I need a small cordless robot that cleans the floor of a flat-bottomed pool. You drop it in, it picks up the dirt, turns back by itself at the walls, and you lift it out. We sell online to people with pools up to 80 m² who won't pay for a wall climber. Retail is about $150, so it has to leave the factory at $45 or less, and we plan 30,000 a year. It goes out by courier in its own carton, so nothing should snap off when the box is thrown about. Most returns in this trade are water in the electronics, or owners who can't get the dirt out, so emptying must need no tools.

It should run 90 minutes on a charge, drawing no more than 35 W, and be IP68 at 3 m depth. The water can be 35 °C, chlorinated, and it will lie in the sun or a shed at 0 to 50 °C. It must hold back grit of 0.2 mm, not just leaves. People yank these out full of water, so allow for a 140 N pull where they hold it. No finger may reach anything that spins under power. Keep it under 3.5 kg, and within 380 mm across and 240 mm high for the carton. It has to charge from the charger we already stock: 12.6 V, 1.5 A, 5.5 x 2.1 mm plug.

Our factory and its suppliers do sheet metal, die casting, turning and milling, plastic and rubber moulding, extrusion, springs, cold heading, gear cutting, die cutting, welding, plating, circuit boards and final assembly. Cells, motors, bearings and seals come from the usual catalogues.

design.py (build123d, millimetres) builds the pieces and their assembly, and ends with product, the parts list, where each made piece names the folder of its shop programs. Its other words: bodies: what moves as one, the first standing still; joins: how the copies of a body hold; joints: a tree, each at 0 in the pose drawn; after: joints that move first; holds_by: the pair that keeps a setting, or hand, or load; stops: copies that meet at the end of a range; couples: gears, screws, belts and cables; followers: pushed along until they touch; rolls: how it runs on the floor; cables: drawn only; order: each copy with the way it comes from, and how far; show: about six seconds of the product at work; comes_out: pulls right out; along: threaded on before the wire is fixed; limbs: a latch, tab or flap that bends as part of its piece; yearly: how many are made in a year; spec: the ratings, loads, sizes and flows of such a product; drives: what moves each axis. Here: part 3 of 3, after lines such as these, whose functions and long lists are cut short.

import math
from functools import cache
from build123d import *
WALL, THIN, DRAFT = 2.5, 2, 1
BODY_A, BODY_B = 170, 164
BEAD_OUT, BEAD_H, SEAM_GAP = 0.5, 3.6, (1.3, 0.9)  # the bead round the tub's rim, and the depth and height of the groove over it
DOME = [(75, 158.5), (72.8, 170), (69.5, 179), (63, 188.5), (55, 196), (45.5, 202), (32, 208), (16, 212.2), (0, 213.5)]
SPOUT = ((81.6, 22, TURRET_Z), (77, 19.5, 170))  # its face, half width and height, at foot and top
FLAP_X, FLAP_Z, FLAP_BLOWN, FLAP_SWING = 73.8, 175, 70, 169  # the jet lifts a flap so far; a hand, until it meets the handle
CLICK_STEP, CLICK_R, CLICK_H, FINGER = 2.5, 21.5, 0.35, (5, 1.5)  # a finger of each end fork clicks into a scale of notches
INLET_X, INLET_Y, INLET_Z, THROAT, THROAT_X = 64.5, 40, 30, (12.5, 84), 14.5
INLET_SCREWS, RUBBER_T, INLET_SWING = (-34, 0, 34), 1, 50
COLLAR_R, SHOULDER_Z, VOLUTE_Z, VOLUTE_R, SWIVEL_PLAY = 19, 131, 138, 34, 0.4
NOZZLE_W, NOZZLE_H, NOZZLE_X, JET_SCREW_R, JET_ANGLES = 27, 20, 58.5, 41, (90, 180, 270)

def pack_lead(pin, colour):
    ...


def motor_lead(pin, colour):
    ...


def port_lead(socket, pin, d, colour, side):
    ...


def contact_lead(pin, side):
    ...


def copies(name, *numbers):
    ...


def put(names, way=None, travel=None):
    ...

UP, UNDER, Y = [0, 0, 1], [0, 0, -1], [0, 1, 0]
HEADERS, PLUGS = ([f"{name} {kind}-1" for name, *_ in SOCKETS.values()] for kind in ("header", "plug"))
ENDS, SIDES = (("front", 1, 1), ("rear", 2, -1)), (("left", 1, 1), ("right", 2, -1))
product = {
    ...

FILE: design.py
    # Only the pump is driven. Its swirl drags the jet head to one stop or the other, so the motor's direction sets the robot's.
    "drives": [{"joint": "impeller", "by": ["Pump motor-1", "Pump motor rotor-1"], "rated": 0.09, "peak": 0.17, "speed": 15000}],
    # Supply and signals, all inside the sealed unit:
    #   11.1 V, 3 A running, 6 A at the limit: battery pack, two wires a pole and one for its thermistor, to J1 and the 7 A fuse.
    #   12.6 V, 1.5 A: charging socket to J3, then through a fuse and two MOSFETs back to back to the pack. The controller
    #     closes them only for a charger of the right voltage and a pack at 0 to 45 C, and opens them when it is full.
    #   3.3 V, 20 mA: the board's regulator, for the controller, the inertial sensor and the lamp.
    #   Pump motor: the board's full bridge with its shunt, two wires a pole from J2.
    #   Push switch: J4, to an input that starts and stops the bridge. Water contacts: J5, to an input that stops it in air.
    "cables": [
        *[pack_lead(pin, colour) for pin, colour in enumerate(("red", "red", "white", "black", "black"), 1)],
        *[motor_lead(pin, colour) for pin, colour in enumerate(("red", "red", "blue", "blue"), 1)],
        *[port_lead("J3", pin, 1.5, colour, -1) for pin, colour in enumerate(("red", "black"), 1)],
        *[port_lead("J4", pin, 1.1, "green", 1) for pin in (1, 2)],
        *[contact_lead(pin, side) for pin, side in ((1, 1), (3, -1))],
    ],
    "order": [
        # Tyres and drain screens are moulded onto their hubs and mesh, not put on
        *[step for kind, fork_name, axles in (("Side", "Side fork", 0), ("End", "Steering fork", 2)) for _, k, way in SIDES for step in (
            {"group": f"{kind} wheel {k}", "steps": [put(f"{kind} hub-{k}"), put(f"{kind} tyre-{k}", UP, 25)]},
            {"group": f"{kind} fork {k}", "steps": [put(f"{fork_name}-{k}"), put(f"@{kind} wheel {k}", UNDER, 45), put(f"Axle-{k + axles}", [0, way, 0], 35)]},
        )],
        {"group": "filter", "steps": [put("Filter frame-1"), put("Filter mesh-1", UNDER, 35)]},
        *[{"group": f"screen {k}", "steps": [put(f"Drain mesh-{k}"), put(f"Drain screen-{k}", UNDER, 10)]} for k in (1, 2)],
        {"group": "base", "steps": [
            put("Tub-1"), put(copies("Drain valve", 1, 2), UNDER, 20), put("@screen 1", UP, 75), put("@screen 2", UP, 75),
            put(copies("Ballast", 1, 2), UP, 80), put(copies("Ballast cover", 1, 2), UP, 60),
            put(copies("Inlet lip", 1, 2), UP, 95), put(copies("Inlet flap", 1, 2), UP, 70), put(copies("Clamp strip", 1, 2), UP, 70), put(copies("Strip screw", *range(1, 7)), UP, 75),
            *[put(f"@{kind} fork {k}", UNDER, 60) for kind in ("Side", "End") for k in (1, 2)],
            put(copies("Friction ring", 1, 2), UP, 40), put(copies("Wide washer", 1, 2, 3, 4), UP, 45), put(copies("Fork screw", 1, 2, 3, 4), UP, 50),
            put("@filter", UP, 40),
        ]},
        {"group": "shaft", "steps": [put("Shaft-1"), put("Gear-1", UNDER, 20), put(["Bearing outer ring-2", "Bearing inner ring-2"], UNDER, 10)]},
        {"group": "motor plate", "steps": [
            put("Gear plate-1"), put(["Pump motor-1", "Pump motor rotor-1"], UNDER, 25), put(copies("Motor screw", 1, 2), UP, 20), put("Pinion-1", UP, 15), put("Heat sink-1", UNDER, 65),
        ]},
        # Each plug comes crimped to its leads, and goes on while the board stands in the mouth of its guides, with the upper two sockets above the housing's rim
        {"group": "board", "steps": [put("Control board-1"), put(HEADERS, [-1, 0, 0], 10), put(PLUGS, [-1, 0, 0], 10)]},
        {"group": "housing", "steps": [
            put("Housing-1"), put("Light pipe-1", UP, 85),
            put(copies("Port O-ring", 1, 2) + copies("Contact O-ring", 1, 2), UNDER, 10),
            put(["Push switch-1", "Charging socket-1", *copies("Water contact", 1, 2)], UNDER, 25),
            put(copies("Port nut", 1, 2) + copies("Ring terminal", 1, 2), UP, 80), put(copies("Contact nut", 1, 2), UP, 80), put("Socket cap-1", UNDER, 10),
            put("Wide washer-6", UNDER, 10), put("Strap screw-1", UNDER, 20),
            put("@board", UP, 80), put("Battery pack-1", UP, 80), put(copies("Battery pad", 1, 2), UP, 20), put("Housing O-ring-1", UP, 10),
        ]},
        {"group": "sealed unit", "steps": [
            put("Housing cover-1"), put(["Bearing outer ring-1", "Bearing inner ring-1"], UNDER, 25), put("@shaft", UNDER, 70), put("Shaft seal-1", UP, 50),
            put("@motor plate", UNDER, 25), put(copies("Plate screw", 1, 2, 3), UNDER, 75), put("@housing", UNDER, 75), put(copies("Housing screw", *range(1, 7)), UNDER, 95),
            put("Vent plug-1", UNDER, 15), put("Collar gasket-1", UNDER, 85),
        ]},
        {"group": "turret", "steps": [
            put("Turret-1"), put("Grip insert-1", UP, 15), put("Handle-1", UP, 35), put(copies("Handle screw", 1, 2, 3, 4), UNDER, 65),
            *[step for _, k, way in ENDS for step in (put(f"Outlet flap-{k}", [way, 0, 0], 20), *[{"put": [f"Flap pin-{2 * k - n}"], "path": [[0, (2 * n - 1) * way * 7, 0], [way * 20, 0, 0]]} for n in (1, 0)])],
        ]},
        {"group": "top", "steps": [
            put("Lid-1"), put(copies("Float", 1, 2), UNDER, 50), put("@sealed unit", UNDER, 110), put(copies("Hanger screw", 1, 2, 3), UP, 55),
            put("Swivel plate-1", UP, 40), put("Impeller-1", UP, 30), put("Wide washer-5", UP, 15), put("Impeller nut-1", UP, 15),
            put("Jet head-1", UP, 30), put(copies("Jet head screw", 1, 2, 3), UP, 40), put("@turret", UP, 50), put(copies("Turret screw", 1, 2, 3, 4), UNDER, 145),
            *[step for _, k, way in SIDES for step in (
                {"put": [f"Latch-{k}"], "path": [[0, way * 1.2, -2.2], [0, way * 20, -5]]}, put(f"Latch pin-{2 * k - 1}", [-way, 0, 0], 30), put(f"Latch pin-{2 * k}", [way, 0, 0], 30),
            )],
        ]},
        put("@base"),
        put("@top", UP, 90),  # with both latches clicked open, and shut afterwards
    ],
    "show": [
        {"move": {"front fork": CLICK_STEP, "rear fork": CLICK_STEP}, "seconds": 0.3},
        {"move": {"impeller": -360, "front flap": FLAP_BLOWN, "front inlet": 40, "rear inlet": 40}, "seconds": 0.7},
        {"move": {"impeller": -1440, "roll": -260}, "seconds": 1.8, "steady": True},
        {"move": {"impeller": -900, "front flap": 0, "jet head": 180}, "seconds": 1},
        {"move": {"impeller": -540, "rear flap": FLAP_BLOWN}, "seconds": 0.5},
        {"move": {"impeller": 540, "roll": 0}, "seconds": 1.8, "steady": True},
        {"move": {"impeller": 720, "rear flap": 0, "front inlet": 0, "rear inlet": 0}, "seconds": 0.5},
    ],
    "spec": {
        "size": [2 * (BODY_A + BEAD_OUT), 2 * BODY_B, DOME[-1][1]],
        "grams": 3100,
        "volts": 11.1, "watts": 35, "run_hours": 1.5, "ip": 68, "depth_m": 3, "rpm": 7500, "use": "outdoor, wet", "celsius": [0, 50],  # it runs in water to 35 C, and may lie in the sun
        "flows": [{
            "of": "water", "bar": 0.1, "in": [way * (INLET_X + THROAT_X), way * INLET_Y, INLET_Z - WALL], "out": [way * (SPOUT[1][0] - 1), 0, VOLUTE_Z + NOZZLE_H / 2],
            "open": {f"{end} inlet": INLET_SWING, f"{end} flap": FLAP_BLOWN, "jet head": 90 - 90 * way},
        } for end, _, way in ENDS],
        "loads": [{"on": "Handle-1", "newtons": 140, "way": UP, "at": [0, 0, DOME[-1][1] - 2]}],  # snatched from the pool full of water
    },
}
